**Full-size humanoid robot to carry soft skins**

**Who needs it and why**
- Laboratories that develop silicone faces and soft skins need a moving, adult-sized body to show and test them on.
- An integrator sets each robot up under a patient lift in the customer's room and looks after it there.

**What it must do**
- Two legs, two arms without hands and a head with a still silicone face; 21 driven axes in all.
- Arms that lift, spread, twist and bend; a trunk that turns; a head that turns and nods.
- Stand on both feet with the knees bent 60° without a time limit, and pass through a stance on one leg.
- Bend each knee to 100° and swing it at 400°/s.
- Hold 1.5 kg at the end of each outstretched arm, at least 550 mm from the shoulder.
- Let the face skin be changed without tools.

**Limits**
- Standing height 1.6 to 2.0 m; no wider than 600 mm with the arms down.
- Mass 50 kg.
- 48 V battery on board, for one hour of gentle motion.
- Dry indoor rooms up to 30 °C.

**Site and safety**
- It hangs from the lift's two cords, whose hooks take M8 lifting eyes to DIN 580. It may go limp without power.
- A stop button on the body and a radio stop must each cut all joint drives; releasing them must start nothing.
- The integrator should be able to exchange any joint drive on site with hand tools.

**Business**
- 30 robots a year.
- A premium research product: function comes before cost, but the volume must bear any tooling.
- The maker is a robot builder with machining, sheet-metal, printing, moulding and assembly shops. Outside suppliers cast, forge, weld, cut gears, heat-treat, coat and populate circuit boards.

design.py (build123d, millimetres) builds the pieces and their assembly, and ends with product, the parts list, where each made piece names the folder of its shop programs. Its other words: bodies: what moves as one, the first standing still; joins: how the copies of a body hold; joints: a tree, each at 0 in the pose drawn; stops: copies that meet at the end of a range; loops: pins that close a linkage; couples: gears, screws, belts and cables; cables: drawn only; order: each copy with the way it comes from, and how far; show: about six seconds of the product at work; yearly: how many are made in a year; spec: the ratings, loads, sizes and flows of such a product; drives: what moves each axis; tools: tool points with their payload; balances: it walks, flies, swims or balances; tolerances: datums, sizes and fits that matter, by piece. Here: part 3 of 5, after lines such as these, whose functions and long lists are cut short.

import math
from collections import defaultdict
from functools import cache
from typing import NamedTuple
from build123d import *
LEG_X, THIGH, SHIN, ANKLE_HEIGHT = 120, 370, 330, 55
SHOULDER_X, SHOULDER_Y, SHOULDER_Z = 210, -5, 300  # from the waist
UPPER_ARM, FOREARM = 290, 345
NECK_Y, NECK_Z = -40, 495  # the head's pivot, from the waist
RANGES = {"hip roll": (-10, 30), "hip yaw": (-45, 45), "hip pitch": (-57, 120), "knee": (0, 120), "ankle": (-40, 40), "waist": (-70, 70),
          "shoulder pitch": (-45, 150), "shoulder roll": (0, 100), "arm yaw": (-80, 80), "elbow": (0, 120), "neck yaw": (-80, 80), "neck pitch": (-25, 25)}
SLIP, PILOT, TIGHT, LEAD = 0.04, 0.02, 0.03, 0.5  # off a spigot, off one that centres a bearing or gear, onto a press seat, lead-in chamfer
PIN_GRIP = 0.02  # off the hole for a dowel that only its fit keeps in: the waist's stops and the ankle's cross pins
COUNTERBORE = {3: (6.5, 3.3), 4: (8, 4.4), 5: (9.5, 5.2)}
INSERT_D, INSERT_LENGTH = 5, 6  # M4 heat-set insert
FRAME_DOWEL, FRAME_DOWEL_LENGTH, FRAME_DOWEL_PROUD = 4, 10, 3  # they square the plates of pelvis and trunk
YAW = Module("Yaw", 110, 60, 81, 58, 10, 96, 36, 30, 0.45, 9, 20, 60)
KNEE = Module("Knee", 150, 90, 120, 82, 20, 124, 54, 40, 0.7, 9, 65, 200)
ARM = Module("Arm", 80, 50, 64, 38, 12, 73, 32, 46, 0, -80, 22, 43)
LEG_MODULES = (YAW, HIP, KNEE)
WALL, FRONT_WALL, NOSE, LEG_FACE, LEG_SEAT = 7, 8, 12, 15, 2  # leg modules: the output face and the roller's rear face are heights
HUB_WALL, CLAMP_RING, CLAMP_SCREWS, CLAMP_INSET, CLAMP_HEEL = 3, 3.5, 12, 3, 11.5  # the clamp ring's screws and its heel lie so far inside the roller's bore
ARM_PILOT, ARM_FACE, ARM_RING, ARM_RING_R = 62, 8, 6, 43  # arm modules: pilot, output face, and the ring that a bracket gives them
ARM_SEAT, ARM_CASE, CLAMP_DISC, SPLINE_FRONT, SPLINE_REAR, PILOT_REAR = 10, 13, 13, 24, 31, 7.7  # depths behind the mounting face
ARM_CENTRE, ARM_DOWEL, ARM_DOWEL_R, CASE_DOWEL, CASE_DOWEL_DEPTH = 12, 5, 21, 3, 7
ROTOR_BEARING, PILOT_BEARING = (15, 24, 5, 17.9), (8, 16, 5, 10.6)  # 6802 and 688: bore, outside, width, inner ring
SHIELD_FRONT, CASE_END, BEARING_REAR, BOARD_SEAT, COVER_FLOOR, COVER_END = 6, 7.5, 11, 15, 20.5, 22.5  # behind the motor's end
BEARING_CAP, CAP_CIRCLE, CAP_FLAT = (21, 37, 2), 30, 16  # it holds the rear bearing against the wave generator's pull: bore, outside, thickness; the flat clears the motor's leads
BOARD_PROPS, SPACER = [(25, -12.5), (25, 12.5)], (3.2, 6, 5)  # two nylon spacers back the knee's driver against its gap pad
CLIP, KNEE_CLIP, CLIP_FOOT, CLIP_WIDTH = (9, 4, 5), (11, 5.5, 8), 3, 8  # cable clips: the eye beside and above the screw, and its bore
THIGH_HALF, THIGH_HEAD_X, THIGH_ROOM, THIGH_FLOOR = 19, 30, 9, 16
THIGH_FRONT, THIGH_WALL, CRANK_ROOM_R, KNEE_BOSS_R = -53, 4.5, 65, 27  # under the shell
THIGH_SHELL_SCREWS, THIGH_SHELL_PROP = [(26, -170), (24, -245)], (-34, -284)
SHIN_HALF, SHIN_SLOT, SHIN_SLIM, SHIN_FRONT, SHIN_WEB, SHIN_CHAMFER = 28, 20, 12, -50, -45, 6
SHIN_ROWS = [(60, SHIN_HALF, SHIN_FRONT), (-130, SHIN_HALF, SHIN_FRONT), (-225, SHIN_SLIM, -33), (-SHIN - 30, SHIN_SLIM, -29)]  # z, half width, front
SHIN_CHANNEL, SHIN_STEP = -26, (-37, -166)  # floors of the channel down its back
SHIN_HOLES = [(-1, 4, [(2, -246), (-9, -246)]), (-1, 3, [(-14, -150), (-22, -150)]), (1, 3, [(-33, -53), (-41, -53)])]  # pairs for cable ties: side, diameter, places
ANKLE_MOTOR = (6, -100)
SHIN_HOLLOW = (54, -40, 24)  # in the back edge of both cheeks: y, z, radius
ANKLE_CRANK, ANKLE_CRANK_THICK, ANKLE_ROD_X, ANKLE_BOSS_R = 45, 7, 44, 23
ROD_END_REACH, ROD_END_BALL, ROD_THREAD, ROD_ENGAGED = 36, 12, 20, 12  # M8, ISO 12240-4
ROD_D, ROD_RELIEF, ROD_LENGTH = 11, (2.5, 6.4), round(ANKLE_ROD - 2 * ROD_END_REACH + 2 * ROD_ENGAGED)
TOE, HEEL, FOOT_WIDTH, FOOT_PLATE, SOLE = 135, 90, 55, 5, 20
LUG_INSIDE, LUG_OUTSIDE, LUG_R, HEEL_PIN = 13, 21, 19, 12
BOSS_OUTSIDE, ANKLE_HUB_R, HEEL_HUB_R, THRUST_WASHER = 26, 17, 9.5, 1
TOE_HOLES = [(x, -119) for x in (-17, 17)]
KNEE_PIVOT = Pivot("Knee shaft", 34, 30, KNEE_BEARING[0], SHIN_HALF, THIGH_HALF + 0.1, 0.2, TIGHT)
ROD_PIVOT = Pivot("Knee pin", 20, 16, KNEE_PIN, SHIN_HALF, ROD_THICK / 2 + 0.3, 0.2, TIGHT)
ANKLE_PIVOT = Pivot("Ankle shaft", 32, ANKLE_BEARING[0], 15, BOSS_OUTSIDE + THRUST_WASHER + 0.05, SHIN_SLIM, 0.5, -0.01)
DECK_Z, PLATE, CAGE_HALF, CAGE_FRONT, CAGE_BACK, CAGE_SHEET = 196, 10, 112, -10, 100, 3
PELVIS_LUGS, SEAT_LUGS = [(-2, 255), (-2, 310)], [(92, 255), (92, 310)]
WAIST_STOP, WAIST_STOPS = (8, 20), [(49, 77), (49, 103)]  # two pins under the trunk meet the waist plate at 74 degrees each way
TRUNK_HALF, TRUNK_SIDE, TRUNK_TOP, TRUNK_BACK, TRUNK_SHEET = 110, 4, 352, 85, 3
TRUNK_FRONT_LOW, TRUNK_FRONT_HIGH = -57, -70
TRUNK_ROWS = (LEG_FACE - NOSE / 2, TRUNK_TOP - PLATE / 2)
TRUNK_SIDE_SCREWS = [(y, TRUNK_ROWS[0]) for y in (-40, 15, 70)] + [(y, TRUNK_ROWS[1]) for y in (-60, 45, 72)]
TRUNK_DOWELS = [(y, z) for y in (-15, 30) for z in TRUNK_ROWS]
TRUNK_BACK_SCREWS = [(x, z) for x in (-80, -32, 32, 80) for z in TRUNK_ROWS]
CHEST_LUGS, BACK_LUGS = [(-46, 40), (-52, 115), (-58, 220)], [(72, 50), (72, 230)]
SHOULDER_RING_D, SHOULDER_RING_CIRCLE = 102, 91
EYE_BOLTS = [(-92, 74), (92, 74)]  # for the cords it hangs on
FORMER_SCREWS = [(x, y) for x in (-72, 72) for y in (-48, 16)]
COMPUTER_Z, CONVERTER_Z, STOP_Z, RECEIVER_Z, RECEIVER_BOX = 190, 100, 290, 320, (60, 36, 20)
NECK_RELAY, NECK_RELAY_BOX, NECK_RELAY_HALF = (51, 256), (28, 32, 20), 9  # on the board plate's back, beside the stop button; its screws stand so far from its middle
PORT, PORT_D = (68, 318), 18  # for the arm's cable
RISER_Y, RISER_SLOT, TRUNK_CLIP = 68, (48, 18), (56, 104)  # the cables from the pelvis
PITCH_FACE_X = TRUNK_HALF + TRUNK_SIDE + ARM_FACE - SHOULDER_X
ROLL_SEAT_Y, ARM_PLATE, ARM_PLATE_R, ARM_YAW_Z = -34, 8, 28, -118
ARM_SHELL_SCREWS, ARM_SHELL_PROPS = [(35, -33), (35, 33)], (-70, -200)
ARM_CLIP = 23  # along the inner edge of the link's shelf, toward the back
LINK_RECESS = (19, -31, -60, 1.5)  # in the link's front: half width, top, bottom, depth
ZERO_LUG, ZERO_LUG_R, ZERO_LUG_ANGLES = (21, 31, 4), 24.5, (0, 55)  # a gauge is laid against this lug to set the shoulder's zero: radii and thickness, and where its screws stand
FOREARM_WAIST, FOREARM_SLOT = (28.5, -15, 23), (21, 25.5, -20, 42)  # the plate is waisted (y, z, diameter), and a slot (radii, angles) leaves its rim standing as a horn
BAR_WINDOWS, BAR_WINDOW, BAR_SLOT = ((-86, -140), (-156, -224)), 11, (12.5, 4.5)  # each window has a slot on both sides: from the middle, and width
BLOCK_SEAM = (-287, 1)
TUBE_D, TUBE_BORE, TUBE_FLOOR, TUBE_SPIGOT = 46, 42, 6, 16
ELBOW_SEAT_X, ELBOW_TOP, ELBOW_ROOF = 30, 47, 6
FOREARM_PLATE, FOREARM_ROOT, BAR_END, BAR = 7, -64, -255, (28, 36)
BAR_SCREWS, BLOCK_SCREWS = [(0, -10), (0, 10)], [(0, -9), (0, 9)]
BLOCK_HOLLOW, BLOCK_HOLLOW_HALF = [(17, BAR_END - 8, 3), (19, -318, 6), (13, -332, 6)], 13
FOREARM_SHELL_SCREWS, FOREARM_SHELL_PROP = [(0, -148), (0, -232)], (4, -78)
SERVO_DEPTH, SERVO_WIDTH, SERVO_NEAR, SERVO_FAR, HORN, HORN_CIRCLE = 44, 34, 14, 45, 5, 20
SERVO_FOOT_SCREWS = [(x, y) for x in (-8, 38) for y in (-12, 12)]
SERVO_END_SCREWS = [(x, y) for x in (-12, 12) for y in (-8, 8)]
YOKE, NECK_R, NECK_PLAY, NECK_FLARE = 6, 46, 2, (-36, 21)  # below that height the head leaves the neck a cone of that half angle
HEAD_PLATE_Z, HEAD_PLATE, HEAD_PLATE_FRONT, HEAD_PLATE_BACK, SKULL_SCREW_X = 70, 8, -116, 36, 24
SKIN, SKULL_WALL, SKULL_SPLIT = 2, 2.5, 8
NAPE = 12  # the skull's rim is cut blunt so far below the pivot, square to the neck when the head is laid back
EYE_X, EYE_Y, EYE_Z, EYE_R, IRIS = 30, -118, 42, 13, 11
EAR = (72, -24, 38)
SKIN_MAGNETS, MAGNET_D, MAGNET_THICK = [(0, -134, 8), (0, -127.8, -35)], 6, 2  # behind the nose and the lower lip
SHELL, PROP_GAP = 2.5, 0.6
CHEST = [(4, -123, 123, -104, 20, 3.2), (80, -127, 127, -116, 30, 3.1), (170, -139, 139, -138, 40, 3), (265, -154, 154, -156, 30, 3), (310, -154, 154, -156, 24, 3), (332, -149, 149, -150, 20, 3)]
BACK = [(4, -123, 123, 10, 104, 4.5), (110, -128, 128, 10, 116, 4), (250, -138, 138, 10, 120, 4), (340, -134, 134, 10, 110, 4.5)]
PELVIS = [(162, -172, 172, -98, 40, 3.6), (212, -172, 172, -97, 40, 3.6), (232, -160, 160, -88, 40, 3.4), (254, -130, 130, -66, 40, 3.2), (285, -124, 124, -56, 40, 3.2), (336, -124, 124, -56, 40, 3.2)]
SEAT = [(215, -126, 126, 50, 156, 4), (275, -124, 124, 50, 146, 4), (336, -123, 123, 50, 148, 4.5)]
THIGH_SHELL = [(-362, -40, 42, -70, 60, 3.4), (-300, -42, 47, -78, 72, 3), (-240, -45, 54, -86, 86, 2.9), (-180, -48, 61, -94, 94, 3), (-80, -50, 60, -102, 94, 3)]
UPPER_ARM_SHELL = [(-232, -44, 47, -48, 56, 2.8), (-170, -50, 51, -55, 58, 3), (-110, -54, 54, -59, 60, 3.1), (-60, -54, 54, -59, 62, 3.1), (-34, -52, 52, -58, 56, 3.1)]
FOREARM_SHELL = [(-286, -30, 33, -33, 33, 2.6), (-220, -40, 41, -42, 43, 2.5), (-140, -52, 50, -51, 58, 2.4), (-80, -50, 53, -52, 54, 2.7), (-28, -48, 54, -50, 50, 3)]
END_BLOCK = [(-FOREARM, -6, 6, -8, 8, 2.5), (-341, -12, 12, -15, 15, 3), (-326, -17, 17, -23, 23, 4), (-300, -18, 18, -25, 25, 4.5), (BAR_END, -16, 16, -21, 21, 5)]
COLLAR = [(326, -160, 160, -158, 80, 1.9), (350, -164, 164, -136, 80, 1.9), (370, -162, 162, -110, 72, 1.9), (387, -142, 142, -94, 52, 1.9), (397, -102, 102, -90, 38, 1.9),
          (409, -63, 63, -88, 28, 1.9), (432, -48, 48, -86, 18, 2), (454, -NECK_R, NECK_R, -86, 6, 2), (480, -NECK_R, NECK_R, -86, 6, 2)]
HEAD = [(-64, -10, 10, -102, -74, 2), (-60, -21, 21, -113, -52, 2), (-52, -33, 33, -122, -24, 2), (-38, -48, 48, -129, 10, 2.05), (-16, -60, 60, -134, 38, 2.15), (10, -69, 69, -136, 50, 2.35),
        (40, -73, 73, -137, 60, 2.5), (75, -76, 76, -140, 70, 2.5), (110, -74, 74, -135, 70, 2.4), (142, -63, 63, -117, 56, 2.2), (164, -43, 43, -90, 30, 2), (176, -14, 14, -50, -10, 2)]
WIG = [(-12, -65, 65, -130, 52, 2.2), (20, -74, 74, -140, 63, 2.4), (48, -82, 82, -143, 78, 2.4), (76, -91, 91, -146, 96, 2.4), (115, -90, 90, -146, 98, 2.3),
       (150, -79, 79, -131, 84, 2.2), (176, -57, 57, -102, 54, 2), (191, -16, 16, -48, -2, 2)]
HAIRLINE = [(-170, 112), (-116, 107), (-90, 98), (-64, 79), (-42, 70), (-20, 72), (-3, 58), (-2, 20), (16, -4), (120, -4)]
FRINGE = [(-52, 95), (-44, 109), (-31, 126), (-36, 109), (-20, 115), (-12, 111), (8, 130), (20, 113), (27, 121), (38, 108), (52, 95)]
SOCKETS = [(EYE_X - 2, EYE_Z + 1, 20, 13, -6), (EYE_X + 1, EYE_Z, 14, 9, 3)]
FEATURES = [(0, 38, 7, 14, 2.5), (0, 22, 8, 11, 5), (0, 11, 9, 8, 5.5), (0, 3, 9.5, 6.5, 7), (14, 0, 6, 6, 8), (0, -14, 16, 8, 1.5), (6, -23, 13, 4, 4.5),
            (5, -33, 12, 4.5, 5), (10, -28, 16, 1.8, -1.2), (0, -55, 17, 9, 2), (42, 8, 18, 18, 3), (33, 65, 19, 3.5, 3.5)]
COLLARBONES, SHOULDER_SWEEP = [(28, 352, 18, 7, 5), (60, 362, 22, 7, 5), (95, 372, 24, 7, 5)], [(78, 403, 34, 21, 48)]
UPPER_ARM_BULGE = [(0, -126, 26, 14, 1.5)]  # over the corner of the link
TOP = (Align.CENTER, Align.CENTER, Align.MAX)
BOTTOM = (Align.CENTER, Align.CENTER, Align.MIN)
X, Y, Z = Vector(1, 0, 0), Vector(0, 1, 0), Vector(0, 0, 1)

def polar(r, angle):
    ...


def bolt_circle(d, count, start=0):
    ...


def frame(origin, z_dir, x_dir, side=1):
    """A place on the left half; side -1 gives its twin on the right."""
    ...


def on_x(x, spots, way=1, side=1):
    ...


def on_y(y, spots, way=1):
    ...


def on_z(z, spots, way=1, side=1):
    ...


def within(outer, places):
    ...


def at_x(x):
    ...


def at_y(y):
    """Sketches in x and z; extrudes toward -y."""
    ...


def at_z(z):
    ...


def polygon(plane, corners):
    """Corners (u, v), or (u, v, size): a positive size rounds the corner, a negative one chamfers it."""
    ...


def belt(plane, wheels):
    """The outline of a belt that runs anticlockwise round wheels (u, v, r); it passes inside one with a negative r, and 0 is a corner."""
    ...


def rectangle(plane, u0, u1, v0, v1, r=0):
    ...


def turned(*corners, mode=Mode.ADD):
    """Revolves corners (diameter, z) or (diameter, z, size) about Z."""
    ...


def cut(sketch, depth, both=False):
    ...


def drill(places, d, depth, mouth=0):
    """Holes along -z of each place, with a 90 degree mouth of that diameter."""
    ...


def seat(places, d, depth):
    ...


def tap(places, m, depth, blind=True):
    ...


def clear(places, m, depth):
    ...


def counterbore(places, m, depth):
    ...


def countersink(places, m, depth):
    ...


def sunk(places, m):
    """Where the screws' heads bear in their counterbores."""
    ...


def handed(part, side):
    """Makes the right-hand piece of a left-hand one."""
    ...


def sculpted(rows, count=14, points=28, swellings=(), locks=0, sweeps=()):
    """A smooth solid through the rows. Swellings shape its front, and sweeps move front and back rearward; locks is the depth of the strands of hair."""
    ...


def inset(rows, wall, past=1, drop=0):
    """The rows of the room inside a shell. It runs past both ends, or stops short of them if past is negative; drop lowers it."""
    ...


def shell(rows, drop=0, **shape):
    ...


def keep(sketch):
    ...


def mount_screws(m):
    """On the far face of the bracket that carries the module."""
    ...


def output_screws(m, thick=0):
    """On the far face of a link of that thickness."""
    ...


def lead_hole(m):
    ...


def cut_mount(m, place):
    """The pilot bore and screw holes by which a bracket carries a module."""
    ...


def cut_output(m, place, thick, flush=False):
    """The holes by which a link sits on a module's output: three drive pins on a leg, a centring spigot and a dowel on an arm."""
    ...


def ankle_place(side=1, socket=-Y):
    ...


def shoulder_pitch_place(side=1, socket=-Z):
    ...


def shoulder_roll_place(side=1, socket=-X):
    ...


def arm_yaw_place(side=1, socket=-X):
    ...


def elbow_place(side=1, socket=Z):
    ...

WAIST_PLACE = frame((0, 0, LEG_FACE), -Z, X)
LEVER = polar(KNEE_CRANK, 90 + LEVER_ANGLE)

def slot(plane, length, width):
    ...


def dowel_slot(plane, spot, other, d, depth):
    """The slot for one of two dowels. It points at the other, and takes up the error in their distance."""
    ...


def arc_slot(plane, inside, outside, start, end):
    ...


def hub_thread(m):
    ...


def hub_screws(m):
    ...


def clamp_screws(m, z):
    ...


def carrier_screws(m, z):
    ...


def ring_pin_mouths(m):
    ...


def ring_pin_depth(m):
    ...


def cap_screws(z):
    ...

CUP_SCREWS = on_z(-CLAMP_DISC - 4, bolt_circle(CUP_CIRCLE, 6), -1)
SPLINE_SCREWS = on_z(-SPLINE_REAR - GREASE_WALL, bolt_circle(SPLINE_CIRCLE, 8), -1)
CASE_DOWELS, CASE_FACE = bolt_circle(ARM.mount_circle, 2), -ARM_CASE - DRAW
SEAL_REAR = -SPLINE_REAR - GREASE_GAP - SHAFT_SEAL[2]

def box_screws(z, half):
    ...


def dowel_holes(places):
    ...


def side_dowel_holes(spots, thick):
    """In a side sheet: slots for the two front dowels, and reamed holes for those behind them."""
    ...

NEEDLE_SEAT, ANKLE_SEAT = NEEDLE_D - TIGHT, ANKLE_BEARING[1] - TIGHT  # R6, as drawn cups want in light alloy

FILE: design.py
# ================================================================ shin, ankle and foot
def make_shin(side=1):
    y, z = ANKLE_MOTOR
    outline = [(*LEVER, 13), (SHIN_FRONT - 8, -16, 0), (SHIN_FRONT - 8, -270, 0), (-34, -316, -12), (0, -SHIN, ANKLE_BOSS_R), (40, -290, -28), (36, -176, -32), (y, z, ARM_RING_R + 1), (*SHIN_HOLLOW[:2], -SHIN_HOLLOW[2]), (0, 0, KNEE_BOSS_R)]
    with BuildPart() as part:
        loft([polygon(at_z(level), [(-half, 70), (-half, front, -SHIN_CHAMFER), (half, front, -SHIN_CHAMFER), (half, 70)]) for level, half, front in SHIN_ROWS], ruled=True)
        keep(belt(at_x(0), outline))
        cut(rectangle(at_y(0), -SHIN_SLOT, SHIN_SLOT, -22, 80, 6), 80)
        cut(rectangle(at_y(SHIN_WEB), -SHIN_SLOT, SHIN_SLOT, z - 28, 80, 10.5), -100)
        channel = [(SHIN_SLOT, z), (SHIN_SLOT, z - 40, 30), (SHIN_SLIM - 4.5, -222, 30), (SHIN_SLIM - 4.5, -296, 7)]
        for floor, wall in ((SHIN_CHANNEL, channel), (SHIN_STEP[0], [*channel[:2], (SHIN_SLOT - 4, SHIN_STEP[1], 10.5)])):
            cut(polygon(at_y(floor), wall + [(-c[0], *c[1:]) for c in reversed(wall)]), -100)
        cut(belt(at_x(SHIN_SLOT), [(y, z, ARM.d / 2 + 1), (y + 60, z, ARM.d / 2 + 1)]), -60)
        cut(belt(at_x(SHIN_HALF), [(y, z, ARM_RING_R + 2), (y + 60, z - 10, 62)]), SHIN_SLOT + ARM_RING - SHIN_HALF)
        cut_mount(ARM, ankle_place())
        for spot, d, half in (((0, 0), KNEE_PIVOT.outer, SHIN_HALF), (LEVER, ROD_PIVOT.outer, SHIN_HALF), ((0, -SHIN), ANKLE_PIVOT.inner, SHIN_SLIM)):
            for way in (-1, 1):
                seat(on_x(way * half, [spot], way), d, half)
        for way, d, spots in SHIN_HOLES:
            drill(on_x(way * SHIN_HALF, spots, way), d, SHIN_HALF)
        handed(part, side)
    return part.part


def make_ankle_crank():
    """In its module's frame, with the tapped boss on +x."""
    boss = ANKLE_ROD_X - ROD_END_BALL / 2 - SHIN_SLOT
    with BuildPart() as part:
        extrude(belt(at_z(ARM_FACE), [(0, 0, ARM_PLATE_R - 2), (ANKLE_CRANK, 0, 10)]), ANKLE_CRANK_THICK)
        with Locations((ANKLE_CRANK, 0, ARM_FACE)):
            Cylinder(6.5, boss - ARM_FACE, align=BOTTOM)
        cut_output(ARM, Location(), ANKLE_CRANK_THICK, flush=True)
        tap(on_z(boss, [(ANKLE_CRANK, 0)]), 8, boss - ARM_FACE, blind=False)
    return part.part


def make_ankle_rod():
    half, (wide, neck) = ROD_LENGTH / 2, ROD_RELIEF
    end = [(8, half - ROD_THREAD + wide), (neck, half - ROD_THREAD + wide), (neck, half - ROD_THREAD), (ROD_D, half - ROD_THREAD, -LEAD)]
    corners = [(0, half), (8, half, -0.8), *end]
    with BuildPart() as part:
        turned(*corners, *[(c[0], -c[1], *c[2:]) for c in reversed(corners)])
    return part.part

def make_foot():
    low = SOLE - ANKLE_HEIGHT
    top = low + FOOT_PLATE
    with BuildPart() as part:
        extrude(rectangle(at_z(low), -FOOT_WIDTH / 2, FOOT_WIDTH / 2, -TOE, HEEL, 5), FOOT_PLATE)
        instep = [(-TOE + 10, top, 0), (HEEL - 10, top, 0), (HEEL - 10, top + 4, 0), (ANKLE_CRANK + 18, top + 10.5, -6.5), (ANKLE_CRANK, 0, 11), (0, 0, LUG_R), (-26, top + 17.5, -6.5),
                  (-42, top + 11, 0), (-TOE + 10, top + 1, 0)]
        extrude(belt(at_x(0), instep), LUG_OUTSIDE, both=True)
        for spot, r in (((0, 0), ANKLE_HUB_R), ((ANKLE_CRANK, 0), HEEL_HUB_R)):
            with Locations(*on_x(0, [spot])):
                Cylinder(r, 2 * BOSS_OUTSIDE)
        cut(rectangle(at_z(top + 4), -LUG_INSIDE, LUG_INSIDE, -36, HEEL + 10, 8.5), ANKLE_HEIGHT)
        for front, back in ((-84, -50), (-24, HEEL - 16)):
            cut(rectangle(at_z(low), -LUG_INSIDE - 4, LUG_INSIDE + 4, front, back, 7), FOOT_PLATE + 1)
        for way in (-1, 1):
            seat(on_x(way * BOSS_OUTSIDE, [(0, 0)], way), ANKLE_SEAT, BOSS_OUTSIDE)
        seat(on_x(BOSS_OUTSIDE, [(ANKLE_CRANK, 0)]), HEEL_PIN, 2 * BOSS_OUTSIDE)
        clear(on_z(low, TOE_HOLES, -1), 3, 2 * FOOT_PLATE)
    return part.part


def make_sole():
    with BuildPart() as part:
        extrude(rectangle(at_z(-ANKLE_HEIGHT), -FOOT_WIDTH / 2 - 1, FOOT_WIDTH / 2 + 1, -TOE - 1, HEEL + 1, 6), SOLE)
    return part.part


def make_heel_pin():
    """z = 0 is the middle of the foot."""
    ball = ANKLE_ROD_X - ROD_END_BALL / 2
    with BuildPart() as part:
        turned((0, -BOSS_OUTSIDE), (HEEL_PIN + TIGHT, -BOSS_OUTSIDE, -LEAD), (HEEL_PIN + TIGHT, BOSS_OUTSIDE), (15, BOSS_OUTSIDE), (15, ball - 3), (12, ball), (0, ball))
        tap(on_z(ball, [(0, 0)]), 8, 12)
    return part.part


# ================================================================ trunk
def trunk_dowels(z):
    return [place for side in (-1, 1) for place in on_x(TRUNK_HALF, [s for s in TRUNK_DOWELS if s[1] == z], side=side)]


def trunk_edge_holes(z):
    for side in (-1, 1):
        tap(on_x(TRUNK_HALF, [s for s in TRUNK_SIDE_SCREWS if s[1] == z], side=side), 4, 10)
    tap(on_y(TRUNK_BACK, [s for s in TRUNK_BACK_SCREWS if s[1] == z]), 4, 9)
    dowel_holes(trunk_dowels(z))


def waist_stops():
    return on_z(LEG_FACE, [polar(*spot) for spot in WAIST_STOPS])


def make_trunk_floor():
    with BuildPart() as part:
        extrude(rectangle(at_z(LEG_FACE), -TRUNK_HALF, TRUNK_HALF, TRUNK_FRONT_LOW, TRUNK_BACK), -NOSE)
        cut_mount(YAW, WAIST_PLACE)
        for side in (-1, 1):
            cut(rectangle(at_z(LEG_FACE), side * 58, side * 94, TRUNK_FRONT_LOW + 10, TRUNK_BACK - 16, 10), -NOSE)
        cut(slot(at_z(LEG_FACE).shift_origin((0, RISER_Y, LEG_FACE)), *RISER_SLOT), -NOSE)
        seat(waist_stops(), WAIST_STOP[0] - PIN_GRIP, NOSE)
        trunk_edge_holes(TRUNK_ROWS[0])
    return part.part


NECK_SERVO_PLACE = frame((0, NECK_Y, TRUNK_TOP + SERVO_DEPTH), Z, Y)


def make_trunk_roof():
    with BuildPart() as part:
        extrude(rectangle(at_z(TRUNK_TOP), -TRUNK_HALF, TRUNK_HALF, TRUNK_FRONT_HIGH, TRUNK_BACK), -PLATE)
        tap(on_z(TRUNK_TOP, EYE_BOLTS), 8, PLATE, blind=False)
        counterbore(on_z(TRUNK_TOP - PLATE, FORMER_SCREWS, -1), 4, PLATE)
        clear(within(NECK_SERVO_PLACE, on_z(-SERVO_DEPTH, SERVO_FOOT_SCREWS)), 2.5, PLATE)
        for side in (-1, 1):
            cut(rectangle(at_z(TRUNK_TOP), side * 22, side * 60, -58, 26, 10), -PLATE)
            cut(rectangle(at_z(TRUNK_TOP), side * 66, side * 98, -36, 4, 10), -PLATE)
        cut(polygon(at_z(TRUNK_TOP), [(-94, 33, 10), (94, 33, 10), (94, 54, 10), (72, 70, 10), (-72, 70, 10), (-94, 54, 10)]), -PLATE)
        trunk_edge_holes(TRUNK_ROWS[1])
    return part.part


def shoulder_ring_screws():
    return on_z(ARM_RING, bolt_circle(SHOULDER_RING_CIRCLE, 4, 45))


SHOULDER_DOWELS = bolt_circle(SHOULDER_RING_CIRCLE, 2, 90)
TRUNK_SIDE_DOWELS = TRUNK_DOWELS + [(SHOULDER_Y + y, SHOULDER_Z) for _, y in SHOULDER_DOWELS]
TRUNK_SIDE_THREADS = CHEST_LUGS + BACK_LUGS + [(SHOULDER_Y + y, SHOULDER_Z + z) for y, z in bolt_circle(SHOULDER_RING_CIRCLE, 4, 45)]


def make_trunk_side():
    outline = [(TRUNK_FRONT_LOW, LEG_FACE - NOSE, 3), (TRUNK_BACK, LEG_FACE - NOSE, 3), (TRUNK_BACK, TRUNK_TOP, 3), (TRUNK_FRONT_HIGH, TRUNK_TOP, 3), (TRUNK_FRONT_HIGH, 200, 100)]
    with BuildPart() as part:
        extrude(polygon(at_x(0), outline), TRUNK_SIDE)
        drill(on_x(TRUNK_SIDE, [(SHOULDER_Y, SHOULDER_Z)]), ARM.d + 2, TRUNK_SIDE)
        drill(on_x(TRUNK_SIDE, [PORT]), PORT_D, TRUNK_SIDE)
        clear(on_x(TRUNK_SIDE, TRUNK_SIDE_SCREWS), 4, TRUNK_SIDE)
        side_dowel_holes(TRUNK_SIDE_DOWELS, TRUNK_SIDE)
        tap(on_x(TRUNK_SIDE, TRUNK_SIDE_THREADS), 4, TRUNK_SIDE, blind=False)
    return part.part


COMPUTER_SCREWS = [(x, y) for x in (-47, 47) for y in (-45, 45)]
RECEIVER_SCREWS = box_screws(0, 22)
NECK_RELAY_SCREWS = [(NECK_RELAY[0] + x, NECK_RELAY[1]) for x, _ in box_screws(0, NECK_RELAY_HALF)]
TRUNK_CLIPS = box_screws(TRUNK_CLIP[1], TRUNK_CLIP[0])


def make_board_plate():
    rear = TRUNK_BACK + TRUNK_SHEET
    with BuildPart() as part:
        extrude(rectangle(at_y(rear), -TRUNK_HALF, TRUNK_HALF, LEG_FACE - NOSE, TRUNK_TOP, 3), TRUNK_SHEET)
        holes = TRUNK_BACK_SCREWS + [(x, COMPUTER_Z + z) for x, z in COMPUTER_SCREWS] + box_screws(CONVERTER_Z, 40) + box_screws(STOP_Z, 19) + [(x, RECEIVER_Z) for x, _ in RECEIVER_SCREWS]
        clear(on_y(rear, holes), 4, TRUNK_SHEET)
        tap(on_y(rear, TRUNK_CLIPS), 3, TRUNK_SHEET, blind=False)
        clear(on_y(rear, NECK_RELAY_SCREWS), 3, TRUNK_SHEET)
        for side in (-1, 1):
            for low, high in ((30, 160), (176, 326)):
                cut(rectangle(at_y(rear), side * 65, side * 102, low, high, 10), TRUNK_SHEET)
            cut(rectangle(at_y(rear), side * 32, side * 58, COMPUTER_Z + 78, 326, 10), TRUNK_SHEET)
        for half, low, high in ((50, 24, 80), (30, CONVERTER_Z - 12, CONVERTER_Z + 20), (36, COMPUTER_Z - 60, COMPUTER_Z + 70)):
            cut(rectangle(at_y(rear), -half, half, low, high, 10), TRUNK_SHEET)
    return part.part


def make_shoulder_ring():
    """In its module's frame."""
    with BuildPart() as part:
        turned((ARM_PILOT, 0, -LEAD), (SHOULDER_RING_D, 0), (SHOULDER_RING_D, ARM_RING, -LEAD), (ARM_PILOT, ARM_RING))
        countersink(mount_screws(ARM), 3, ARM_RING)
        countersink(shoulder_ring_screws(), 4, ARM_RING)
        dowel_slot(at_z(0), *SHOULDER_DOWELS, FRAME_DOWEL, ARM_RING)
        drill(on_z(ARM_RING, SHOULDER_DOWELS[1:]), FRAME_DOWEL, ARM_RING, FRAME_DOWEL + 0.6)
    return part.part


# ================================================================ arm
def make_shoulder_bracket():
    """Symmetric about z = 0, so one piece serves both sides."""
    front = ROLL_SEAT_Y - ARM_RING
    with BuildPart() as part:
        extrude(belt(at_x(PITCH_FACE_X), [(0, 0, ARM_PLATE_R), (front, ARM_PLATE_R, 0), (front, -ARM_PLATE_R, 0)]), ARM_PLATE)
        web = [(0, 0, ARM_RING_R), (-55, ARM_PLATE_R + 20, -20), (PITCH_FACE_X, ARM_PLATE_R, 0), (PITCH_FACE_X, -ARM_PLATE_R, 0), (-55, -ARM_PLATE_R - 20, -20)]
        extrude(belt(at_y(ROLL_SEAT_Y), web), ARM_RING)
        extrude(rectangle(at_y(ROLL_SEAT_Y), PITCH_FACE_X, -55, -ARM_PLATE_R, ARM_PLATE_R), -8)
        cut_output(ARM, shoulder_pitch_place(socket=-Y), ARM_PLATE)
        cut_mount(ARM, shoulder_roll_place())
    return part.part


def arm_clip_place(side):
    """On the shelf's edge, which runs from its ring to its rear ear."""
    x, y = ARM_SHELL_SCREWS[1]
    lean = math.degrees(math.atan2(y, x) - math.acos((ARM_RING_R - 5) / math.hypot(x, y)))
    return Rot(0, 0, -side * lean) * frame((-ARM_RING_R, ARM_CLIP, ARM_YAW_Z - ARM_RING / 2), -X, Z * side, side)


def zero_lug_place(side):
    return frame((0, ROLL_SEAT_Y - ARM_FACE - ARM_PLATE, 0), -Y, X, side) * Rot(0, 0, side * sum(ZERO_LUG_ANGLES) / 2)


def zero_lug_screws(z):
    return on_z(z, [polar(ZERO_LUG_R, angle - sum(ZERO_LUG_ANGLES) / 2) for angle in ZERO_LUG_ANGLES])


def make_zero_lug():
    (inside, outside, thick), span = ZERO_LUG, ZERO_LUG_ANGLES[1] - ZERO_LUG_ANGLES[0]
    with BuildPart() as part:
        extrude(arc_slot(at_z(0), inside, outside, -span / 2, span / 2), thick)
        clear(zero_lug_screws(thick), 3, thick)
    return part.part


def make_upper_arm_link():
    """Symmetric about x = 0, so one piece serves both sides."""
    face, low = ROLL_SEAT_Y - ARM_FACE, ARM_YAW_Z - ARM_RING
    ears = [(s * x, y) for s in (-1, 1) for x, y in ARM_SHELL_SCREWS]
    with BuildPart() as part:
        x, y = ARM_SHELL_SCREWS[1]
        shelf = belt(at_z(low), [(x, -y, 5), (x, y, 5), (0, 0, ARM_RING_R), (-x, y, 5), (-x, -y, 5), (-ARM_PLATE_R, face - ARM_PLATE, 0), (ARM_PLATE_R, face - ARM_PLATE, 0)])
        flare = [(ARM_PLATE_R + 10.5, ARM_YAW_Z + 10.5, -10.5), (x + 5, ARM_YAW_Z, 0), (x + 5, low, 0)]
        extrude(belt(at_y(face), [(0, 0, ARM_PLATE_R), *[(-u, v, r) for u, v, r in flare], *reversed(flare)]), ARM_PLATE)
        keep(shelf)
        extrude(shelf, ARM_RING)
        cut_output(ARM, shoulder_roll_place(socket=-Z), ARM_PLATE, flush=True)
        cut_mount(ARM, arm_yaw_place())
        tap(on_z(ARM_YAW_Z, ears), 3, ARM_RING, blind=False)
        half, top, bottom, depth = LINK_RECESS
        cut(rectangle(at_y(face - ARM_PLATE), -half, half, bottom, top, 6.5), -depth)
        for side in (-1, 1):
            tap(within(zero_lug_place(side), zero_lug_screws(0)), 3, ARM_PLATE, blind=False)
            tap([arm_clip_place(side)], 3, 6)
    return part.part


TUBE_END = UPPER_ARM - ELBOW_TOP + ARM_YAW_Z
TUBE_SCREWS = [(polar(1, a), TUBE_SPIGOT / 2) for a in (0, 90, 180, 270)]


def tube_screws(d):
    """In the frame of the arm's yaw module, on that diameter."""
    return [frame((x * d / 2, y * d / 2, TUBE_END - z), (x, y, 0), Z) for (x, y), z in TUBE_SCREWS]


def spigot_screws():
    return within(Pos(0, 0, UPPER_ARM) * arm_yaw_place(), tube_screws(TUBE_BORE))


def make_arm_tube():
    """In its module's frame."""
    floor = ARM_FACE + TUBE_FLOOR
    with BuildPart() as part:
        turned((ARM_CENTRE, ARM_FACE, -LEAD), (TUBE_D + 6, ARM_FACE, -LEAD), (TUBE_D + 6, floor, -LEAD), (TUBE_D, floor), (TUBE_D, TUBE_END, -LEAD), (TUBE_BORE, TUBE_END, -LEAD), (TUBE_BORE, floor), (ARM_CENTRE, floor))
        clear(output_screws(ARM, TUBE_FLOOR), 4, TUBE_FLOOR)
        drill(on_z(ARM_FACE, [(ARM_DOWEL_R, 0)], -1), ARM_DOWEL, 4.5)
        clear(tube_screws(TUBE_D), 4, 5)
    return part.part


def make_elbow_bracket():
    """Symmetric about y = 0, so one piece serves both sides."""
    outer, half = ELBOW_SEAT_X + ARM_RING, TUBE_D / 2 + 1
    with BuildPart() as part:
        extrude(belt(at_x(ELBOW_SEAT_X), [(0, 0, ARM_RING_R), (half, ELBOW_TOP, 0), (-half, ELBOW_TOP, 0)]), ARM_RING)
        extrude(belt(at_z(ELBOW_TOP), [(0, 0, half), (outer, -half, 0), (outer, half, 0)]), -ELBOW_ROOF)
        with Locations((0, 0, ELBOW_TOP)):
            Cylinder((TUBE_BORE - SLIP) / 2, TUBE_SPIGOT, align=BOTTOM)
        chamfer(part.edges().group_by(Axis.Z)[-1], LEAD)
        drill(on_z(ELBOW_TOP + TUBE_SPIGOT, [(0, 0)]), 24, TUBE_SPIGOT + ELBOW_ROOF)
        cut_mount(ARM, elbow_place())
        tap(spigot_screws(), 4, 11, blind=False)
    return part.part


def make_forearm_plate():
    """Symmetric about y = 0, so one piece serves both sides."""
    face, half, (y, z, d), (inside, outside, low, high) = ELBOW_SEAT_X + ARM_FACE, BAR[1] / 2, FOREARM_WAIST, FOREARM_SLOT
    with BuildPart() as part:
        extrude(belt(at_x(face), [(0, 0, ARM_PLATE_R), (-16, -38, 10), (-half, FOREARM_ROOT, 0), (half, FOREARM_ROOT, 0), (16, -38, 10)]), FOREARM_PLATE)
        drill(on_x(face, box_screws(z, y), -1), d, FOREARM_PLATE)
        for angles in ((low, high), (180 - high, 180 - low)):
            cut(arc_slot(at_x(face), inside, outside, *angles), FOREARM_PLATE)
        extrude(rectangle(at_z(FOREARM_ROOT), -BAR[0] / 2, face, -half, half), PLATE)
        cut_output(ARM, elbow_place(socket=-Z), FOREARM_PLATE, flush=True)
        clear(on_z(FOREARM_ROOT + PLATE, BAR_SCREWS), 5, PLATE)
    return part.part


def make_forearm_bar():
    with BuildPart() as part:
        extrude(rectangle(at_z(FOREARM_ROOT), -BAR[0] / 2, BAR[0] / 2, -BAR[1] / 2, BAR[1] / 2), BAR_END - FOREARM_ROOT)
        for top, bottom in BAR_WINDOWS:
            for y, width, short in ((0, BAR_WINDOW, BAR_WINDOW / 2), *((side * BAR_SLOT[0], BAR_SLOT[1], 8) for side in (-1, 1))):
                cut(belt(at_x(0), [(y, top - short, width / 2), (y, bottom + short, width / 2)]), BAR[0], both=True)
            cut(rectangle(at_y(0), -9, 9, bottom, top, 5.5), BAR[1], both=True)
        clear(on_x(BAR[0] / 2, FOREARM_SHELL_SCREWS), 4, BAR[0])
        tap(on_z(FOREARM_ROOT, BAR_SCREWS), 5, 12)
        tap(on_z(BAR_END, BLOCK_SCREWS, -1), 4, 10)
    return part.part


# ================================================================ neck
HEAD_SERVO_PLACE = frame((SERVO_DEPTH / 2, 0, 0), X, Z)
YOKE_FOOT = TRUNK_TOP + SERVO_DEPTH + HORN - NECK_Z


def horn_screws(thick=0):
    return on_z(HORN + thick, bolt_circle(HORN_CIRCLE, 4, 45))


def servo_foot_screws(thick=0):
    return on_z(-SERVO_DEPTH - thick, SERVO_FOOT_SCREWS, -1)


def servo_end_screws(thick=0):
    return [frame((SERVO_FAR + thick, y, x - SERVO_DEPTH / 2), X, Z) for x, y in SERVO_END_SCREWS]


def make_servo_case():
    with BuildPart() as part:
        extrude(rectangle(at_z(0), -SERVO_NEAR, SERVO_FAR, -SERVO_WIDTH / 2, SERVO_WIDTH / 2, 3), -SERVO_DEPTH)
        drill(on_z(0, [(0, 0)]), 10, 10)
        drill(servo_foot_screws() + servo_end_screws(), 2.5, 6)
    return part.part


def make_servo_horn():
    with BuildPart() as part:
        turned((0, -10), (9.95, -10), (9.95, 0.1), (26, 0.1), (26, HORN), (8 - SLIP, HORN), (8 - SLIP, HORN + 2, -0.3), (0, HORN + 2))
        drill(horn_screws(), 2.5, HORN)
    return part.part


def make_neck_yoke():
    inside, r = SERVO_DEPTH / 2 + HORN, 15
    with BuildPart() as part:
        extrude(belt(at_z(YOKE_FOOT), [(0, 0, r), (inside, -r, 0), (inside, r, 0)]), YOKE)
        extrude(belt(at_x(inside), [(0, 0, r), (-r, YOKE_FOOT, 0), (r, YOKE_FOOT, 0)]), YOKE)
        for place in (Pos(0, -NECK_Y, -NECK_Z) * NECK_SERVO_PLACE, HEAD_SERVO_PLACE):
            clear(within(place, horn_screws(YOKE)), 2.5, YOKE)
            seat(within(place, on_z(HORN, [(0, 0)], -1)), 8, YOKE)
    return part.part


def make_head_plate():
    top = HEAD_PLATE_Z + HEAD_PLATE
    with BuildPart() as part:
        extrude(rectangle(at_z(HEAD_PLATE_Z), -32, 32, HEAD_PLATE_FRONT, HEAD_PLATE_BACK, 3), HEAD_PLATE)
        extrude(rectangle(at_z(HEAD_PLATE_Z), -18, 18, -14, 14, 3), SERVO_FAR - HEAD_PLATE_Z)
        cut(rectangle(at_z(top), -22, 22, HEAD_PLATE_FRONT + 14, -22, 8), -HEAD_PLATE)
        clear(within(HEAD_SERVO_PLACE, servo_end_screws(top - SERVO_FAR)), 2.5, top - SERVO_FAR)
        drill(within(HEAD_SERVO_PLACE, servo_end_screws(top - SERVO_FAR)), 5, top - SERVO_FAR - 8)
        tap(on_y(HEAD_PLATE_FRONT, SKULL_SCREWS, -1) + on_y(HEAD_PLATE_BACK, SKULL_SCREWS), 3, 8)
    return part.part


# ================================================================ panels, shells and head
def lugs(rows, x, spots, reach, m):
    """Lugs from inside a panel that lie on the frame's sides at x, as thick as their screws; reach is toward the panel."""
    room = sculpted(inset(rows, SHELL / 2))
    for side in (-1, 1):
        for y, z in spots:
            stem = extrude(rectangle(at_x(side * x), y + reach / 8, y + reach, z - 10, z + 10), side * m, dir=X, mode=Mode.PRIVATE)
            add(stem & room)
            extrude(belt(at_x(side * x), [(y, z, 8), (y + reach / 4, z, 8)]), side * m, dir=X)
        clear(on_x(x + m, spots, side=side), m, m)


def props(rows, places):
    """Posts from those places out to a shell's wall. Under a push they land on the link, and spare the screws."""
    with BuildPart(mode=Mode.PRIVATE) as stock:
        with Locations(*places):
            Cylinder(6, 60, align=BOTTOM)
    add(stock.part & sculpted(inset(rows, SHELL / 2)))


def posts(rows, x, spots):
    """Posts from a shell's outer wall to the link at x, each with a hole for an M4 insert."""
    props(rows, on_x(x, spots))
    drill(on_x(x, spots, -1), INSERT_D, INSERT_LENGTH + 4)


def make_chest_panel():
    with BuildPart() as part:
        shell(CHEST)
        keep(polygon(at_x(0), [(-200, 0), (-60, 0), (-68, 110, 200), (-74, 170, 200), (-66, 270, 100), (-74, 340), (-200, 340)]))
        cut(belt(at_y(-100), [(0, 728, 404), (0, 800, 404)]), 100)
        lugs(CHEST, TRUNK_HALF + TRUNK_SIDE, CHEST_LUGS, -70, 4)
    return part.part


def make_back_panel():
    with BuildPart() as part:
        shell(BACK)
        keep(polygon(at_x(0), [(200, 0), (84, 0), (94, 110, 200), (94, 345), (200, 345)]))
        lugs(BACK, TRUNK_HALF + TRUNK_SIDE, BACK_LUGS, 60, 4)
        drill(on_y(130, [(0, STOP_Z)]), 64, 40)
    return part.part


def make_pelvis_panel():
    with BuildPart() as part:
        shell(PELVIS, drop=1.5)
        keep(polygon(at_x(0), [(-150, 150), (-62, 150), (-60, 182, 10), (-48, 226, 30), (-24, 250, 30), (-24, 345), (-150, 345)]))
        cut(polygon(at_y(0), [(-90, 150), (-64, 172, 14), (-56, 232, 34), (56, 232, 34), (64, 172, 14), (90, 150)]), 150, both=True)
        lugs(PELVIS, CAGE_HALF + CAGE_SHEET, PELVIS_LUGS, -64, 3)
    return part.part


def make_seat_panel():
    with BuildPart() as part:
        shell(SEAT)
        keep(rectangle(at_x(0), 110, 200, 200, 345))
        lugs(SEAT, CAGE_HALF + CAGE_SHEET, SEAT_LUGS, 56, 3)
    return part.part


def make_thigh_shell(side=1):
    with BuildPart() as part:
        shell(THIGH_SHELL)
        keep(polygon(at_x(0), [(-130, -60), (-84, -70), (-54, -104, 20), (60, -160, 40), (120, -166), (120, -232), (48, -244, 40), (6, -258, 24), (-12, -286, 40), (-22, -360, 12), (-130, -360)]))
        cut(polygon(at_x(-14), [(-60, -60), (-48, -116, 20), (-10, -138, 6), (-6, -275, 60), (-26, -370), (150, -370), (150, -60)]), -80)
        drill(on_y(-130, [(0, -58)], -1), 100, 100)
        drill(on_y(130, [(0, -120)]), 130, 80)  # room for the roll housing with the leg swung back
        cut(rectangle(at_y(-30), -15, 15, -400, -296, 5), 100)
        posts(THIGH_SHELL, THIGH_HALF, THIGH_SHELL_SCREWS)
        props(THIGH_SHELL, [place for way in (-1, 1) for place in on_x(way * (THIGH_HALF + PROP_GAP), [THIGH_SHELL_PROP], way)])
        handed(part, side)
    return part.part


def make_upper_arm_shell(side=1):
    shelf, shape = ARM_YAW_Z - ARM_RING, {"count": 20, "points": 36, "swellings": UPPER_ARM_BULGE}
    with BuildPart() as part:
        shell(UPPER_ARM_SHELL, **shape)
        keep(polygon(at_y(0), [(80, -20), (8, -20), (6, -78, 5), (-36, -84, 5), (-32, -146, 5), (4, -152, 14), (8, -192, 30), (26, -214, 10), (80, -214)]))
        cut(polygon(at_x(0), [(-70, -186), (-42, -200, 20), (-30, -222), (-70, -222)]), 80, both=True)  # the corner is cut back for the forearm at full bend
        for x, y in ARM_SHELL_SCREWS:
            tab = extrude(belt(at_z(shelf), [(x, y, 5.5), (x * 1.5, y * 1.5, 14)]), -4, mode=Mode.PRIVATE)
            add(tab & sculpted(inset(UPPER_ARM_SHELL, SHELL / 2)))
        clear(on_z(shelf, ARM_SHELL_SCREWS), 3, 4)
        props(UPPER_ARM_SHELL, [on_x(d / 2 + PROP_GAP, [(0, z)])[0] for d, z in zip((ARM.d, TUBE_D), ARM_SHELL_PROPS)])
        handed(part, side)
    return part.part


def make_forearm_shell(side=1):
    with BuildPart() as part:
        shell(FOREARM_SHELL)
        keep(polygon(at_y(0), [(80, -20), (42, -20), (36, -60, 6), (-80, -60), (-80, -300), (80, -300)]))
        cut(belt(at_x(-6), [(2, -136, 40), (0, -320, 25)]), -70)
        cut(rectangle(at_x(-6), 7, 8, -120, -50), -70)
        posts(FOREARM_SHELL, BAR[0] / 2, FOREARM_SHELL_SCREWS)
        props(FOREARM_SHELL, [place for way in (-1, 1) for place in on_y(way * (BAR[1] / 2 + PROP_GAP), [FOREARM_SHELL_PROP], way)])
        handed(part, side)
    return part.part


def make_end_block():
    z, width = BLOCK_SEAM
    with BuildPart() as seam:
        extrude(rectangle(at_z(z), -30, 30, -30, 30), width)
        add(sculpted(inset(END_BLOCK, width / 2), 18), mode=Mode.SUBTRACT)
    with BuildPart() as part:
        add(sculpted(END_BLOCK, 18))
        cut(polygon(at_x(0), [(-y, v, r) for y, v, r in BLOCK_HOLLOW] + BLOCK_HOLLOW[::-1]), BLOCK_HOLLOW_HALF, both=True)
        add(seam.part, mode=Mode.SUBTRACT)
        clear(on_z(BAR_END, BLOCK_SCREWS), 4, 9)
        drill(on_z(BAR_END - 20, BLOCK_SCREWS), COUNTERBORE[4][0], FOREARM)
    return part.part


COLLAR_SKIN, COLLAR_END = 2, 134
COLLAR_EDGE = [(-200, 334), (-96, 334, 20), (-76, TRUNK_TOP + 2, 20), (100, TRUNK_TOP + 2), (100, 500), (-200, 500)]


@cache
def collar_body(depth):
    """All that lies that deep under the collar's surface."""
    bones, sweeps = ([(x, z - depth, *sizes) for x, z, *sizes in spots] for spots in (COLLARBONES, SHOULDER_SWEEP))
    return sculpted(inset(COLLAR, depth, depth, depth * 0.9), 36, 48, bones, sweeps=sweeps)


def make_collar_skin():
    with BuildPart() as part:
        add(collar_body(0))
        add(collar_body(COLLAR_SKIN), mode=Mode.SUBTRACT)
        extrude(polygon(at_x(0), COLLAR_EDGE), COLLAR_END, both=True, mode=Mode.INTERSECT)
    return part.part


def make_collar_former():
    with BuildPart() as part:
        add(collar_body(COLLAR_SKIN))
        add(collar_body(COLLAR_SKIN + SHELL), mode=Mode.SUBTRACT)
        extrude(polygon(at_x(0), COLLAR_EDGE[:4] + [(100, 425), (-200, 425)]), COLLAR_END + 3, both=True, mode=Mode.INTERSECT)
        with BuildPart(mode=Mode.PRIVATE) as feet:
            with Locations(*on_z(TRUNK_TOP, FORMER_SCREWS)):
                Cylinder(6, 70, align=BOTTOM)
        add(feet.part & collar_body(COLLAR_SKIN + SHELL / 2))
        drill(on_z(TRUNK_TOP, FORMER_SCREWS, -1), INSERT_D, INSERT_LENGTH + 4)
    return part.part


@cache
def head_body(depth):
    """All that lies that deep under the head's surface, without nose, lips and brows."""
    return sculpted(inset(HEAD, depth, -depth), 36, 44, SOCKETS)


def neck_room(play, nod):
    """The room that the collar's neck takes in the head at that nod, however the head is turned."""
    d, (z, angle), low = 2 * (NECK_R + play), NECK_FLARE, -120
    with BuildPart(mode=Mode.PRIVATE) as room:
        turned((0, -8), (d, -8), (d, z), (d + 2 * (z - low) * math.tan(math.radians(angle)), low), (0, low))
    return Rot(-nod, 0, 0) * room.part


def cut_neck(play):
    for nod in (*RANGES["neck pitch"], 0):
        add(neck_room(play, nod), mode=Mode.SUBTRACT)


EYES = on_y(EYE_Y, [(-EYE_X, EYE_Z), (EYE_X, EYE_Z)], -1)
SKULL_SCREWS = [(x, HEAD_PLATE_Z + HEAD_PLATE / 2) for x in (-SKULL_SCREW_X, SKULL_SCREW_X)]
MAGNET_PLACES = [frame(spot, -Y, Z) for spot in SKIN_MAGNETS]


def ear(side):
    with BuildPart(mode=Mode.PRIVATE) as part:
        extrude(belt(at_x(-9), [(2, 9, 17), (-4, -19, 9)]), 16)
        fillet(part.edges().group_by(Axis.X)[-1], 3)
        with Locations((13, 1, 7)):
            Sphere(12, mode=Mode.SUBTRACT)
    left = Pos(EAR) * Rot(0, 0, -14) * part.part
    return left if side > 0 else left.mirror(Plane.YZ)


def eye_opening(side):
    with BuildSketch(at_y(EYE_Y)) as almond:
        with BuildLine():
            inner, outer = (side * (EYE_X - 12), EYE_Z - 1), (side * (EYE_X + 13), EYE_Z + 1)
            ThreePointArc(inner, (side * EYE_X, EYE_Z + 6), outer)
            ThreePointArc(outer, (side * EYE_X, EYE_Z - 5), inner)
        make_face()
    return almond.sketch

def make_face_skin():
    with BuildPart() as part:
        add(sculpted(HEAD, 110, 72, SOCKETS + FEATURES))
        add([ear(-1), ear(1)])
        add(head_body(SKIN), mode=Mode.SUBTRACT)
        keep(rectangle(at_x(0), -200, SKULL_SPLIT, -100, 135))
        cut_neck(NECK_PLAY)
        for side in (-1, 1):
            extrude(eye_opening(side), 40, dir=-Y, mode=Mode.SUBTRACT)
        with Locations(*EYES):
            Sphere(EYE_R, mode=Mode.SUBTRACT, rotation=(0, 90, 0))
        drill([p * Pos(0, 0, MAGNET_THICK) for p in MAGNET_PLACES], MAGNET_D + 0.1, 3 * MAGNET_THICK)
    return part.part


def skull_bosses(y, way, depth):
    """Two bosses from the skull's wall to the head plate's edge at y, counterbored from outside."""
    with BuildPart(mode=Mode.PRIVATE) as stock:
        with Locations(*on_y(y, SKULL_SCREWS, way)):
            Cylinder(6, 50, align=BOTTOM)
    add(stock.part & head_body(depth + SKULL_WALL / 2))
    clear(on_y(y, SKULL_SCREWS, -way), 3, 6)
    drill(on_y(y + 6 * way, SKULL_SCREWS, -way), COUNTERBORE[3][0], 50)


def make_skull_front():
    with BuildPart() as part:
        add(head_body(SKIN))
        add(head_body(SKIN + SKULL_WALL), mode=Mode.SUBTRACT)
        keep(rectangle(at_x(0), -200, SKULL_SPLIT, -100, 200))
        cut_neck(3)
        skull_bosses(HEAD_PLATE_FRONT, -1, SKIN)
        with BuildPart(mode=Mode.PRIVATE) as cups:
            with Locations(*[eye * Pos(0, 0, -10) for eye in EYES]):
                Cylinder(EYE_R + 2.5, 40, align=BOTTOM)
        add(cups.part & head_body(SKIN + SKULL_WALL / 2))
        drill([eye * Pos(0, 0, 30) for eye in EYES], 2 * EYE_R + 0.2, 38)
        drill(EYES, IRIS, 12)
        with Locations(*[p * Pos(0, 0, -1.5) for p in MAGNET_PLACES]):
            Cylinder(MAGNET_D / 2 + 2, 4, align=TOP)
        drill([p * Pos(0, 0, MAGNET_THICK) for p in MAGNET_PLACES], MAGNET_D + 0.1, 2 * MAGNET_THICK)
    return part.part


def make_skull_back():
    with BuildPart() as part:
        add(head_body(0))
        add(head_body(SKULL_WALL + 1), mode=Mode.SUBTRACT)
        keep(rectangle(at_x(0), SKULL_SPLIT, 200, -100, 200))
        add(neck_room(3, RANGES["neck pitch"][0]), mode=Mode.SUBTRACT)
        split(bisect_by=Plane.XY.rotated((-RANGES["neck pitch"][0], 0, 0)).offset(-NAPE))
        skull_bosses(HEAD_PLATE_BACK, 1, 0)
    return part.part


def make_eyeball():
    with BuildPart() as part:
        Sphere(EYE_R, arc_size1=0, align=BOTTOM)
        Cylinder(EYE_R, 8, align=TOP)
        drill(on_z(EYE_R, [(0, 0)]), IRIS + 0.1, 30)
    return part.part


def make_camera():
    with BuildPart() as part:
        turned((0, -6), (IRIS, -6), (IRIS, EYE_R - 1.4), (IRIS - 4, EYE_R - 0.6), (0, EYE_R - 0.2))
    return part.part


def make_wig():  # the strands are drawn as ripples
    with BuildPart() as part:
        add(sculpted(WIG, 20, 138, locks=0.014))
        add(head_body(0), mode=Mode.SUBTRACT)
        keep(polygon(at_x(0), HAIRLINE + [(120, 220), (-170, 220)]))
        cut(polygon(at_y(-90), FRINGE), 80)
        add(neck_room(3.5, RANGES["neck pitch"][0]), mode=Mode.SUBTRACT)
    return part.part


# ================================================================ where every copy stands, what it moves with, and when it goes in
PLACES, BODIES = defaultdict(list), defaultdict(list, {"pelvis": []})
JOINS, JOINTS, STOPS, COUPLES, LOOPS, DRIVES, TOOLS, CABLES, ORDER = [], [], [], [], [], [], [], [], []
SCREWS, CLIPS, MODULES = {}, {}, {}


def point(place, *xyz):
    return [round(v, 4) for v in (place * Pos(*xyz)).position]


def way(place, direction=Z):
    return [round(v, 6) for v in (place * Pos(direction)).position - place.position]


def copy(piece, body, place):
    PLACES[piece].append(place)
    BODIES[body].append(name := f"{piece}-{len(PLACES[piece])}")
    return name


def step(steps, copies, source, travel=70):
    steps.append({"put": copies, "from": source, "travel": travel})


def put(steps, piece, body, place, source=Z, travel=70, **joins):
    """One copy comes along a direction of its own frame; joins are named by their kind: press=other."""
    name = copy(piece, body, place)
    step(steps, [name], way(place, source), travel)
    JOINS.extend([name, other, kind] for kind, other in joins.items())
    return name


def fasten(steps, body, places, m, length, flat=False, then=None):
    """Screws along -z of their places; those that come the same way go in one step. then: the way out from a narrow place."""
    piece = f"{'Countersunk screw' if flat else 'Screw'} M{m}x{length}"
    SCREWS[piece] = (m, length, flat)
    batches = defaultdict(list)
    for place in places:
        batches[tuple(way(place))].append(copy(piece, body, place))
    for source, names in batches.items():
        step(steps, names, list(source), length + 2) if then is None else steps.append({"put": names, "path": [[v * (length + 6) for v in source], then]})


def bearing(steps, piece, place, inner_body, outer_body, source, housing=None, travel=70):
    """Without a housing the outer ring slides in its seat."""
    inner, outer = copy(f"{piece} inner ring", inner_body, place), copy(f"{piece} outer ring", outer_body, place)
    step(steps, [inner, outer], way(place, source), travel)
    JOINS.extend([[outer, housing, "press"]] if housing else [])
    return inner


def dowels(steps, piece, body, places, depth, host):
    """Pressed so deep along -z of their places."""
    for place in places:
        put(steps, piece, body, place * Pos(0, 0, -depth), travel=depth + 2, press=host)


def frame_dowels(steps, body, places, host):
    dowels(steps, "Dowel 4x10", body, places, FRAME_DOWEL_LENGTH - FRAME_DOWEL_PROUD, host)


def group(steps, name, inner_steps):
    steps.append({"group": name, "steps": inner_steps})
    return ["@" + name]


def hinge(name, on, moves, place, axis, posed=None, kind=None):
    joint = {"name": name, "type": "hinge", "on": on, "moves": moves, "at": point(place, 0, 0, 0), "axis": way(place, axis)}
    JOINTS.append(joint | ({"range": [end - posed for end in RANGES[kind]]} if kind else {}))


def inserts(steps, body, places, host):
    names = [copy("Insert M4", body, place) for place in places]
    step(steps, names, way(places[0]), INSERT_LENGTH + 2)
    JOINS.extend([name, host, "press"] for name in names)  # knurled, and melted in with a hot tip


def clip(steps, name, body, place, size=CLIP, length=8):
    """A cable clip with its screw; the cable runs along x of that place."""
    put(steps, "Cable clip" if size == CLIP else "Knee cable clip", body, place, travel=12)
    fasten(steps, body, [place * Pos(0, 0, CLIP_FOOT)], 3, length)
    CLIPS[name] = (body, place, size)


def end_shield(m, steps, case, fixed, rotor, shaft, join):
    """The end shield goes onto the rotor's shaft with the rear bearing in it."""
    e, leg, end = [], m in LEG_MODULES, -m.motor_end
    family = m.name if leg else ARM.name
    shield = put(e, f"{family} end shield", fixed, case if leg else arm_motor(m, case))
    put(e, f"{family} lead tube", fixed, case * Pos(*lead_hole(m), end - BEARING_REAR), glue=shield)
    JOINS.append([bearing(e, "Rotor bearing", case * Pos(0, 0, end - BEARING_REAR), rotor, fixed, Z, shield), shaft, join])
    if not leg:
        put(e, "Bearing cap", fixed, case * Pos(0, 0, end - SHIELD_FRONT))
        fasten(e, fixed, within(case, cap_screws(end - SHIELD_FRONT + BEARING_CAP[2])), 3, 6, flat=True)
    if m == KNEE:
        for place in within(case, on_z(end - BOARD_SEAT, BOARD_PROPS)):
            put(e, "Board spacer", fixed, place, -Z, 20, glue=shield)
    step(steps, group(steps, f"{rotor} shield", e), way(case, -Z))
    return shield


def leg_drive(m, s, case, out, fixed, moving, rotor):
    """From the output to the end shield. Both bearings are pressed onto the rotor on the bench.
    Returns the stator, magnet ring, rotor shaft, output flange, end shield and the gears that mesh."""
    n, end = m.name, -m.motor_end
    housing = put(s, f"{n} housing", fixed, case)
    inner = bearing(s, f"Crossed roller {m.bore}", case * Pos(0, 0, LEG_SEAT), moving, fixed, -Z, housing)
    flange = put(s, f"{n} output flange", moving, out, press=inner)
    put(s, f"{n} clamp ring", moving, out, -Z)
    fasten(s, moving, within(out, clamp_screws(m, LEG_SEAT - CLAMP_RING)), 3, 10)
    h = []
    hub = put(h, f"{n} stator hub", fixed, case)
    put(h, f"{n} ring gear", fixed, case, glue=hub)
    dowels(h, "Dowel 3x5", fixed, within(case, ring_pin_mouths(m)), ring_pin_depth(m), hub)
    carrier = put(h, f"{n} planet carrier", moving, out)
    step(s, group(s, f"{rotor} hub", h), way(case, -Z))
    fasten(s, fixed, within(case, hub_screws(m)), hub_thread(m), 10, flat=True)
    fasten(s, moving, within(out, sunk(carrier_screws(m, LEG_FACE), 4)), 4, 16)
    stator = put(s, f"{n} stator", fixed, case, -Z, glue=hub)
    put(s, "Rotor wave washer", fixed, case * Pos(0, 0, end + ROTOR_BEARING[2]), -Z)
    r = []
    sun = put(r, f"{n} sun gear", rotor, case)
    JOINS.append([bearing(r, "Rotor bearing", case * Pos(0, 0, end), rotor, fixed, Z), sun, "press"])
    bell = put(r, f"{n} rotor bell", rotor, case, -Z, glue=sun)
    magnets = put(r, f"{n} magnet ring", rotor, case, glue=bell)
    shield = end_shield(m, r, case, fixed, rotor, sun, "press")
    step(s, group(s, f"{rotor} bell", r), way(case, -Z))
    return stator, magnets, sun, flange, shield, [sun, carrier]


def slim_output(m, s, case, out, fixed, moving):
    """The front of an arm or ankle module."""
    front = put(s, "Arm front case", fixed, case)
    inner = bearing(s, f"Crossed roller {m.bore}", case * Pos(0, 0, -ARM_SEAT), moving, fixed, -Z, front)
    flange = put(s, f"{m.name} output flange", moving, out, press=inner)
    dowels(s, "Dowel 5x10", moving, within(out, on_z(ARM_FACE, [(ARM_DOWEL_R, 0)])), 6, flange)
    return flange


def motor_case(m, steps, case, fixed):
    housing = put(steps, f"{m.name} motor case", fixed, case)
    dowels(steps, "Dowel 3x12", fixed, within(case, on_z(-ARM_CASE, CASE_DOWELS)), 6, housing)
    return housing


def arm_motor(m, case):
    """Where the motor and end shield lie that arm and ankle modules share."""
    return case * Pos(0, 0, ARM.motor_end - m.motor_end)


def arm_drive(m, s, case, out, fixed, moving, rotor):
    flange, c, r, w = slim_output(m, s, case, out, fixed, moving), [], [], []
    put(s, "Pilot wave washer", moving, out * Pos(0, 0, PILOT_BEARING[2] - PILOT_REAR), -Z)
    journal = bearing(s, "Pilot bearing", case * Pos(0, 0, -PILOT_REAR), rotor, moving, -Z)
    put(s, "Clamp disc", moving, out, -Z)
    cup = put(s, "Flexspline", moving, out, -Z)
    fasten(s, moving, within(out, CUP_SCREWS), 5, 16)
    housing = motor_case(m, c, case, fixed)
    step(s, group(s, f"{rotor} case", c), way(case, -Z))
    put(s, "Circular spline", fixed, case, -Z)
    shaft = put(r, "Arm rotor shaft", rotor, case, glue=journal)
    put(w, "Shaft seal", fixed, case * Pos(0, 0, SEAL_REAR), press=put(w, "Grease wall", fixed, case))
    step(r, group(r, f"{rotor} wall", w), way(case))
    wave = put(r, "Wave generator", rotor, case, glue=shaft)
    magnets = put(r, "Arm magnet ring", rotor, case, -Z, glue=shaft)
    step(s, group(s, f"{rotor} shaft", r), way(case, -Z))
    fasten(s, fixed, within(case, SPLINE_SCREWS), 3, 16, flat=True)
    stator = put(s, "Arm stator", fixed, case, -Z, glue=housing)
    shield = end_shield(m, s, case, fixed, rotor, shaft, "glue")
    return stator, magnets, shaft, flange, shield, [wave, cup]
